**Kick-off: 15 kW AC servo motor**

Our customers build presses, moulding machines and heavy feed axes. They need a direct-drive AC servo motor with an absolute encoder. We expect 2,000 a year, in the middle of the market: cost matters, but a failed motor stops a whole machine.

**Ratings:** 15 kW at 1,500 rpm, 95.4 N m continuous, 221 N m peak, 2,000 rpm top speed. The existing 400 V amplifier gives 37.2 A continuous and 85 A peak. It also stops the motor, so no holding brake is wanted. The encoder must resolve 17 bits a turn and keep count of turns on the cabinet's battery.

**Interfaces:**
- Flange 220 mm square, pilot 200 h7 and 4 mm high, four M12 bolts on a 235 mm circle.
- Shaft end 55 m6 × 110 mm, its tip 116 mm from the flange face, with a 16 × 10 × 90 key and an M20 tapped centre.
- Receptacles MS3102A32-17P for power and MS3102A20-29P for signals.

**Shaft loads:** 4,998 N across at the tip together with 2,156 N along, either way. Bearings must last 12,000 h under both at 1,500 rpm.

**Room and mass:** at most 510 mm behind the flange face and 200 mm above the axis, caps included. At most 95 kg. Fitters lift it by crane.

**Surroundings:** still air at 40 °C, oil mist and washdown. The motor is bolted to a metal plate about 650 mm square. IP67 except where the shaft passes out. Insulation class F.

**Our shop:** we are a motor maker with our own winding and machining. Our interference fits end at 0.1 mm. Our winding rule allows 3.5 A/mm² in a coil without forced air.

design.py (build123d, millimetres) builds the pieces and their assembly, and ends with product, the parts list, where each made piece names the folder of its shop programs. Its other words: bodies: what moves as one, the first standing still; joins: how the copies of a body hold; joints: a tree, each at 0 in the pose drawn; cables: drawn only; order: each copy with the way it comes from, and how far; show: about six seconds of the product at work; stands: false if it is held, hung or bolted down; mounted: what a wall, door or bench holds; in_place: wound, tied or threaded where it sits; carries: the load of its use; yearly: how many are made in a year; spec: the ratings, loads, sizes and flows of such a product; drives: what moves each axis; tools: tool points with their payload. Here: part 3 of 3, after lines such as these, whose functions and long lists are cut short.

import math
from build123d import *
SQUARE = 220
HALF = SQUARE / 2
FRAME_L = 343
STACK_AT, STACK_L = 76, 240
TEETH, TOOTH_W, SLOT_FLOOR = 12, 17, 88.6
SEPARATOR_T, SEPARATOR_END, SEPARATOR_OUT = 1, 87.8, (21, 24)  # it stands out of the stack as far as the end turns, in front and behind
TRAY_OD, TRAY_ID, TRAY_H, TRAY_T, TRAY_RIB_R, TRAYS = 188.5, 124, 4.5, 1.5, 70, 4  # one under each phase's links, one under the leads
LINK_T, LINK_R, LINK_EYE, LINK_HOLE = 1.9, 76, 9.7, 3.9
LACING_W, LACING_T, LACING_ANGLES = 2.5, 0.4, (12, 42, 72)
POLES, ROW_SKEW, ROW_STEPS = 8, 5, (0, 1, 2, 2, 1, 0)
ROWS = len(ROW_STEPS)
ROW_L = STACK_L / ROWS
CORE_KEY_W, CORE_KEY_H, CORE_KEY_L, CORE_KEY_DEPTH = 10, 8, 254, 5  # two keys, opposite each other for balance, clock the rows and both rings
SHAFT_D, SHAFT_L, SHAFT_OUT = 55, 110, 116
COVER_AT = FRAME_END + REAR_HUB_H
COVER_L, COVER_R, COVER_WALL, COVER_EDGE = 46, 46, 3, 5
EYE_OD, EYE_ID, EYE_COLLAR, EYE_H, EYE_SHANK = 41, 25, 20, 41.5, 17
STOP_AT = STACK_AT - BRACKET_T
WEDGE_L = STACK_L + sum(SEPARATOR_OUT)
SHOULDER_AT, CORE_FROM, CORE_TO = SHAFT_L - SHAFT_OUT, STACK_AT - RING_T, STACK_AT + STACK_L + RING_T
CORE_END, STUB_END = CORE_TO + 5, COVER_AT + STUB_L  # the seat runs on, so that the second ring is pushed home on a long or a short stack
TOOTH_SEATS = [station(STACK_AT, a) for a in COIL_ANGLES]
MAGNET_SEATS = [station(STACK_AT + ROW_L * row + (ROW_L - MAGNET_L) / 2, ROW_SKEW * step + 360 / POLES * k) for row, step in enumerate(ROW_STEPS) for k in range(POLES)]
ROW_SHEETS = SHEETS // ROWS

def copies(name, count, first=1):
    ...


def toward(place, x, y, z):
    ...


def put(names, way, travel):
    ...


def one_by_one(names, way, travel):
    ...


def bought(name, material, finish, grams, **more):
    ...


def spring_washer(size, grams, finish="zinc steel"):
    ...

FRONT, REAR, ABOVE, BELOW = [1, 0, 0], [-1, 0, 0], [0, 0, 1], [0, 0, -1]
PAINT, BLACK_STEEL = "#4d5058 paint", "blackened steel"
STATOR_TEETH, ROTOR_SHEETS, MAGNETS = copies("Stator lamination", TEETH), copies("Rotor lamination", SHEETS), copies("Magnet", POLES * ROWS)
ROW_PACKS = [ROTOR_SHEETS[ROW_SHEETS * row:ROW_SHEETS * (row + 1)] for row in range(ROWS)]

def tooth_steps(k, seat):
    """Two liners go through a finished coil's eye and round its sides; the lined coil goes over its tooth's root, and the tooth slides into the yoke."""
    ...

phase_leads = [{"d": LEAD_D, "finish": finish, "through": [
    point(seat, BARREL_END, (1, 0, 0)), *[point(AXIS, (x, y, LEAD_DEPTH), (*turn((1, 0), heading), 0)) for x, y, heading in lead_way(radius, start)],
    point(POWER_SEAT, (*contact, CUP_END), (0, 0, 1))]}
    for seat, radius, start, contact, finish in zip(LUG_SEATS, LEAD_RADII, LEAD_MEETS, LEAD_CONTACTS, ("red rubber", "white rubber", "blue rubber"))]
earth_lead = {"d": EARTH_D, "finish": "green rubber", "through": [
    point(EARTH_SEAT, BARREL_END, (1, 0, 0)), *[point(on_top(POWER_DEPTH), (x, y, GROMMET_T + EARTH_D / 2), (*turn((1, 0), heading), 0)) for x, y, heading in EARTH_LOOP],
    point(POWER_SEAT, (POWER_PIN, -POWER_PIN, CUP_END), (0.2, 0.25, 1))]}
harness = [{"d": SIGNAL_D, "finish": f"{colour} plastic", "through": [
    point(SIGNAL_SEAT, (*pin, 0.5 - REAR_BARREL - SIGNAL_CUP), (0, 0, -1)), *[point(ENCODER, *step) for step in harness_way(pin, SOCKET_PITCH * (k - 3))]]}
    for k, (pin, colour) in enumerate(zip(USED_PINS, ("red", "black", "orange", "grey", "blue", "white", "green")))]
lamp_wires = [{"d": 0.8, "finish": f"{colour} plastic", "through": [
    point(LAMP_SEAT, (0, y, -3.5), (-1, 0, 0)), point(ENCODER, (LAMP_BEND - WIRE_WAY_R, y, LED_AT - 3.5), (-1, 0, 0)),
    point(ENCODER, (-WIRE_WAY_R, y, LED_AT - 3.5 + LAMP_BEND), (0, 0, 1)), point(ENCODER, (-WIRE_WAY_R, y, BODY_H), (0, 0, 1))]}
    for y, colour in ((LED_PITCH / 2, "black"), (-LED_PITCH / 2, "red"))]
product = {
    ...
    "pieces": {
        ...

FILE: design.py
        "Wave spring": bought("wave spring washer for bearing 6309, 99.5 x 88 x 1, four waves, free height 5.6, 400 N at 3", "spring steel", "bright steel", 13, flexible=True),
        "Front circlip": bought("shaft circlip DIN 471 65 x 2.5, groove 62 x 2.65", "spring steel", BLACK_STEEL, 20),
        "Rear circlip": bought("shaft circlip DIN 471 45 x 1.75, groove 42.5 x 1.85", "spring steel", BLACK_STEEL, 7.2),
        "Encoder circlip": bought("shaft circlip DIN 471 15 x 1, groove 14.3 x 1.1", "spring steel", BLACK_STEEL, 0.7),
        "Encoder shim": bought("inner-ring shim for bearing 6802, 15 x 17.5 x 0.5", "steel C45", "bright steel", 0.25),
        "Oil seal": bought("rotary shaft seal 65 x 85 x 10, type A, fkm", "rubber", "black rubber", 48),
        "Bracket O-ring": {"bought": "ORING 196x2.5"},
        "Cover O-ring": {"bought": "ORING 84x1.5"},  # all O-rings go in with silicone grease
        "Key": bought("parallel key DIN6885 A 16 x 10 x 90, steel C45", "steel C45", "bright steel", 108),
        "Core key": bought(f"key of bright key steel DIN 6880 10 x 8, {CORE_KEY_L} long, round ends", "steel C45", "bright steel", 157),
        "Magnet": bought("arc magnet NdFeB N45UH, 38 x 7 x 39.7, nickel-plated", "neodymium", "nickel", 64),  # north and south face outward in turn, two part numbers as one
        "Magnet band": bought("glass-fibre banding tape with epoxy, 0.5 thick", "glass fibre", "#c9c58f plastic", 81),
        "Lead lacing": bought("flat braided lacing cord 2.5 x 0.4, aramid, class H", "aramid cord", "white plastic", 0.1, flexible=True),
        "Code disc": bought("glass code disc for iC-PN3924, 39 x 13 x 1, chrome tracks of 1024, 1023 and 992 periods", "glass", "clear", 2.7),  # chrome toward the sensor; the tracks are not drawn
        "Counter magnet": bought("ring magnet 16 x 10 x 3, magnetised across, neodymium", "neodymium", "nickel", 2.8),
        "Encoder LED": bought("infrared encoder LED iC-SD85 with collimating lens, TO-46, 850 nm, 1.5 V 20 mA", "steel", "nickel", 0.3),
        "Board socket": bought("board socket JST SM07B-GHS-TB, 7 ways, 50 V 1 A", "PA6", "white plastic", 0.3),
        "Harness plug": bought("keyed plug JST GHR-07V-S, 7 ways, 50 V 1 A", "PBT-GF30", "white plastic", 0.2),
        "Lead terminal": bought(f"solder lug 6 mm2, eye {LINK_HOLE}, with crimp barrel", "copper, tinned", "tin", 2.3),
        "Earth terminal": bought("bare ring terminal 6 mm2, M5", "copper, tinned", "tin", 2.2),
        "Power receptacle": bought("receptacle MS3102A32-17P, 4 pins, 900 V 80 A", "aluminium", "#55575a paint", 135),
        "Signal receptacle": bought("receptacle MS3102A20-29P, 17 pins, 500 V 13 A", "aluminium", "#3c3d3e paint", 40),
        "Eyebolt": bought("eye bolt JIS B 1168 M10, 150 kg", "forged steel C15E", BLACK_STEEL, 60,
                          threads=[{"male": True, "d": 10, "pitch": 1.5, "from": [0, 0, -EYE_SHANK], "to": [0, 0, 0]}]),
        "Eyebolt shim": bought("shim washer for M10, 10.5 x 18 x 0.4", "spring steel", "zinc steel", 0.5),
        "Hot sign": bought("hot-surface sign ISO 7010 W017, triangle of 50 a side, laminated polyester, self-adhesive, for 150 C", "PET", "#f2c200 plastic", 0.3),
        "Dowel": {"bought": "ISO2338 6x16"},
        "Bracket washer": bought("spring lock washer M10, DIN 7980, square section, 10.2 x 16 x 2.5", "spring steel", BLACK_STEEL, 2),
        "Toothed washer": bought("toothed lock washer M5, DIN 6797 A, 5.3 x 10 x 0.6", "spring steel", "zinc steel", 0.2),
        "Earth washer": spring_washer(5, 0.4),
        "Power washer": spring_washer(4, 0.2),
        "Cover washer": spring_washer(4, 0.2, BLACK_STEEL),
        "Spindle washer": spring_washer(4, 0.2),
        "Signal washer": spring_washer(3, 0.1, BLACK_STEEL),
        "Leaf washer": spring_washer(3, 0.1),
        "Encoder washer": spring_washer(2.5, 0.07),
        "Retainer seal": bought("flat sealing ring DIN 7603 6 x 10 x 1, copper, for M6", "copper", "copper", 0.4),
        "Front screw": {"bought": "ISO4762 M10x40", "finish": BLACK_STEEL},
        "Rear screw": {"bought": "ISO4762 M10x30", "finish": BLACK_STEEL},
        "Retainer screw": {"bought": "ISO4762 M6x45", "finish": BLACK_STEEL},  # with threadlocker
        "Cover screw": {"bought": "ISO4762 M4x12", "finish": BLACK_STEEL},
        "Spindle screw": {"bought": "ISO4762 M4x30"},
        "Power screw": {"bought": "ISO7045 M4x45"},
        "Signal screw": {"bought": "ISO7045 M3x8", "finish": BLACK_STEEL},
        "Leaf screw": {"bought": "ISO7045 M3x6"},
        "Encoder screw": {"bought": "ISO7045 M2.5x6"},
        "Earth screw": {"bought": "ISO7045 M5x10"},
    },
    "bodies": {
        "stator": ["Frame-1"],
        "rotor": ["Shaft-1", "Key-1", *copies("Core key", 2), *ROTOR_SHEETS, *MAGNETS, "Magnet band-1", *copies("Balance ring", 2),
                  "Front bearing inner ring-1", "Rear bearing inner ring-1", "Front circlip-1", "Rear circlip-1", "Encoder spindle-1",
                  *copies("Encoder bearing inner ring", 2), "Encoder shim-1", "Encoder circlip-1", "Code disc-1", "Counter magnet-1", "Spindle washer-1", "Spindle screw-1"],
    },
    "joins": [
        *[[a, b, "glue"] for packs in ROW_PACKS for a, b in zip(packs, packs[1:])],  # self-bonding varnish
        *[[name, "Stator yoke-1", "glue"] for name in STATOR_TEETH],  # class F epoxy in the dovetails, cured while a mandrel in the bore presses the teeth onto their seats
        ["Stator yoke-1", "Frame-1", "glue"],  # cured hot, so that the frame shrinks onto the bond
        *[[name, STATOR_TEETH[k // 2], "glue"] for piece in ("Slot liner", "End insulator") for k, name in enumerate(copies(piece, 2 * TEETH))],
        *[[f"Coil-{k}", f"Slot liner-{2 * k - 1}", "glue"] for k in range(1, TEETH + 1)],
        *[[f"Slot wedge-{k}", f"Slot liner-{2 * k}", "glue"] for k in range(1, TEETH + 1)],
        *[[f"Link tray-{k + 1}", f"Link tray-{k}", "glue"] for k in range(1, TRAYS)],
        *[[f"Coil link-{k + 1}", f"Link tray-{k % 3 + 1}", "glue"] for k in range(TEETH - 3)], ["Star link-1", "Link tray-1", "glue"],
        *[[name, "Link tray-1", "tie"] for name in copies("Lead lacing", len(LACING_ANGLES))],
        *[[f"Coil link-{k}", f"Coil-{k + step}", "solder"] for k in range(1, TEETH - 2) for step in (0, 3)],  # tin-antimony solder, for class F
        *[["Star link-1", name, "solder"] for name in copies("Coil", 3, TEETH - 2)],
        *[[f"Lead terminal-{k}", f"Coil-{k}", "solder"] for k in (1, 2, 3)],
        *[[name, "Shaft-1", "press"] for name in (*ROTOR_SHEETS, *copies("Balance ring", 2), "Front bearing inner ring-1", "Rear bearing inner ring-1", "Key-1", *copies("Core key", 2))],
        *[[name, ROW_PACKS[k // POLES][ROW_SHEETS // 2], "glue"] for k, name in enumerate(MAGNETS)],  # to its whole row
        ["Magnet band-1", MAGNETS[0], "glue"],  # to every magnet
        *[[f"{name} circlip-1", "Shaft-1", "snap"] for name in ("Front", "Rear")], ["Encoder circlip-1", "Encoder spindle-1", "snap"],
        ["Lead grommet-1", "Frame-1", "snap"],
        ["Rear bracket-1", "Bearing sleeve-1", "overmould"],  # knurled and cast in
        ["Oil seal-1", "Front bracket-1", "press"],
        *[[name, "Frame-1", "press"] for name in copies("Dowel", 2)],
        *[[name, "Encoder body-1", "glue"] for name in copies("Encoder bearing outer ring", 2)],
        *[[name, "Encoder spindle-1", "press"] for name in copies("Encoder bearing inner ring", 2)],
        ["Code disc-1", "Encoder spindle-1", "glue"], ["Counter magnet-1", "Encoder spindle-1", "glue"],
        ["Encoder LED-1", "Encoder body-1", "glue"],
        ["Board socket-1", "Encoder board-1", "solder"],
        ["Harness plug-1", "Board socket-1", "press"],  # it latches; the latch is not drawn
        ["Power cap-1", "Power receptacle-1", "press"], ["Signal cap-1", "Signal receptacle-1", "press"],
        ["Rating plate-1", "Frame-1", "glue"], ["Plate film-1", "Rating plate-1", "glue"], ["Hot sign-1", "Frame-1", "glue"],
    ],
    "joints": [{"name": "shaft", "type": "hinge", "on": "stator", "moves": "rotor", "at": [0, 0, HALF], "axis": [1, 0, 0]}],
    "drives": [{"joint": "shaft", "by": ["Coil-1", "Magnet-1"], "rated": 95.4, "peak": 221, "speed": 12000, "brake": False}],  # all coils and magnets
    "tools": [{"on": "Shaft-1", "at": [SHAFT_OUT, 0, HALF], "payload_kg": 510}],
    "cables": [*phase_leads, earth_lead, *harness, *lamp_wires],
    "order": [
        put("Stator yoke-1", REAR, 5),
        *[step for k, seat in enumerate(TOOTH_SEATS, 1) for step in tooth_steps(k, seat)],
        put(copies("Slot wedge", TEETH), FRONT, WEDGE_L), put("Link tray-1", REAR, 22),
        *[step for phase in (1, 2, 3) for step in (put([f"Coil link-{k}" for k in range(phase, TEETH - 2, 3)] + ["Star link-1"] * (phase == 1), REAR, 18),
                                                   put(f"Link tray-{phase + 1}", REAR, 18))],
        put("Frame-1", FRONT, FRAME_L - STOP_AT + SEPARATOR_OUT[0]),
        put("Dowel-1", FRONT, 20), put("Dowel-2", REAR, 20),
        # The receptacle comes with its four leads soldered on, and gaskets and base threaded on them; here they go on one by one
        put("Lead grommet-1", ABOVE, 20), *one_by_one(["Toothed washer-1", "Earth terminal-1", "Earth washer-1", "Earth screw-1"], ABOVE, 15),
        *one_by_one(["Base gasket-1", "Connector base-1", "Power gasket-1", "Power receptacle-1"], ABOVE, 30),
        put(copies("Power washer", 4), ABOVE, 30), put(copies("Power screw", 4), ABOVE, 70), put(copies("Lead terminal", 3), REAR, 30),
        {"put": copies("Lead lacing", len(LACING_ANGLES)), "in_place": "tied"},  # then these three joints are varnished by brush
        {"group": "rotor", "steps": [
            put("Shaft-1", ABOVE, 10), put("Core key-1", BELOW, 15), put("Core key-2", ABOVE, 15),
            put("Balance ring-1", REAR, STUB_END - CORE_FROM),
            *[step for row in range(ROWS) for step in ({"group": f"row {row + 1}", "steps": one_by_one(ROW_PACKS[row], REAR, 5)},
                                                       put(f"@row {row + 1}", REAR, STUB_END - STACK_AT - ROW_L * row))],
            *[put(name, toward(seat, 1, 0, 0), 20) for name, seat in zip(MAGNETS, MAGNET_SEATS)], put("Balance ring-2", REAR, 110),
            {"put": ["Magnet band-1"], "in_place": "wound"},
            put(["Rear bearing outer ring-1", "Rear bearing inner ring-1"], REAR, 50), put("Rear circlip-1", REAR, 25),
            put("Bearing retainer-1", FRONT, 170), put(["Front bearing outer ring-1", "Front bearing inner ring-1"], FRONT, 160), put("Front circlip-1", FRONT, 135),
            put("Front bracket-1", FRONT, 165), put(copies("Retainer seal", 3), FRONT, 15), put(copies("Retainer screw", 3), FRONT, 55),
            put("Bracket O-ring-1", REAR, 400)]},
        put("@rotor", FRONT, 400),
        put(copies("Bracket washer", 4), FRONT, 20), put(copies("Front screw", 4), FRONT, 55),
        {"group": "rear end", "steps": [
            put("Bearing sleeve-1", ABOVE, 10), put("Rear bracket-1", REAR, 40), put("Wave spring-1", FRONT, 40),
            put("Bracket O-ring-2", FRONT, 10), put("Cover O-ring-1", REAR, 10)]},
        put("@rear end", REAR, 60),
        put(copies("Bracket washer", 4, 5), REAR, 20), put(copies("Rear screw", 4), REAR, 40),
        {"group": "encoder", "steps": [
            put("Encoder body-1", ABOVE, 10), put("Encoder LED-1", FRONT, 20),
            put(["Encoder bearing outer ring-2", "Encoder bearing inner ring-2"], REAR, 20), put("Encoder spindle-1", REAR, 30),
            put(["Encoder bearing outer ring-1", "Encoder bearing inner ring-1"], FRONT, 20), *one_by_one(["Encoder shim-1", "Encoder circlip-1"], FRONT, 10),
            *one_by_one(["Code disc-1", "Counter magnet-1"], REAR, 15),
            {"group": "board", "steps": [put("Encoder board-1", ABOVE, 10), put("Board socket-1", REAR, 10)]},
            put("@board", REAR, 10), put(copies("Encoder washer", 4), REAR, 10), put(copies("Encoder screw", 4), REAR, 15),
            put("Leaf spring-1", FRONT, 10), put(copies("Encoder washer", 2, 5), FRONT, 10), put(copies("Encoder screw", 2, 5), FRONT, 15)]},
        put("@encoder", REAR, 20), put(copies("Leaf washer", 2), REAR, 30), put(copies("Leaf screw", 2), REAR, 35), *one_by_one(["Spindle washer-1", "Spindle screw-1"], REAR, 35),
        {"group": "cover", "steps": [
            *one_by_one(["Encoder cover-1", "Signal gasket-1", "Signal receptacle-1"], ABOVE, 20), put(copies("Signal washer", 4), ABOVE, 25), put(copies("Signal screw", 4), ABOVE, 30)]},
        put("Harness plug-1", ABOVE, 10), put("@cover", REAR, 50), put(copies("Cover washer", 4), REAR, 45), put(copies("Cover screw", 4), REAR, 55),
        put("Oil seal-1", FRONT, 130), put("Key-1", BELOW, 15),
        *one_by_one(["Rating plate-1", "Plate film-1", "Hot sign-1"], ABOVE, 10), put("Eyebolt shim-1", ABOVE, 25), put(copies("Eyebolt", 2), ABOVE, 25), put(["Power cap-1", "Signal cap-1"], ABOVE, 25),
    ],
    "show": [{"move": {"shaft": 180}, "seconds": 1}, {"move": {"shaft": 90}, "seconds": 0.7}, {"move": {"shaft": 1440}, "seconds": 2.5, "steady": True},
             {"move": {"shaft": 0}, "seconds": 2}],
    "stands": False,
    "mounted": ["Front bracket-1"],
    "carries": [{"on": ["Shaft-1"], "newtons": 4998}],
    "spec": {
        "size": [SHAFT_OUT + COVER_AT + COVER_L, SQUARE, None], "grams": 86000, "volts": 400, "watts": 15000,
        "ip": 67,  # all but the shaft's way through
        "mates": [["Front bracket-1", "PCD 235"]],
        "loads": [{"on": "Shaft-1", "newtons": 4998, "way": BELOW, "at": [SHAFT_OUT, 0, HALF]},
                  {"on": "Shaft-1", "newtons": 2156, "way": REAR, "at": [SHAFT_OUT, 0, HALF]},
                  {"joint": "shaft", "newton_metres": 221}],
    },
}
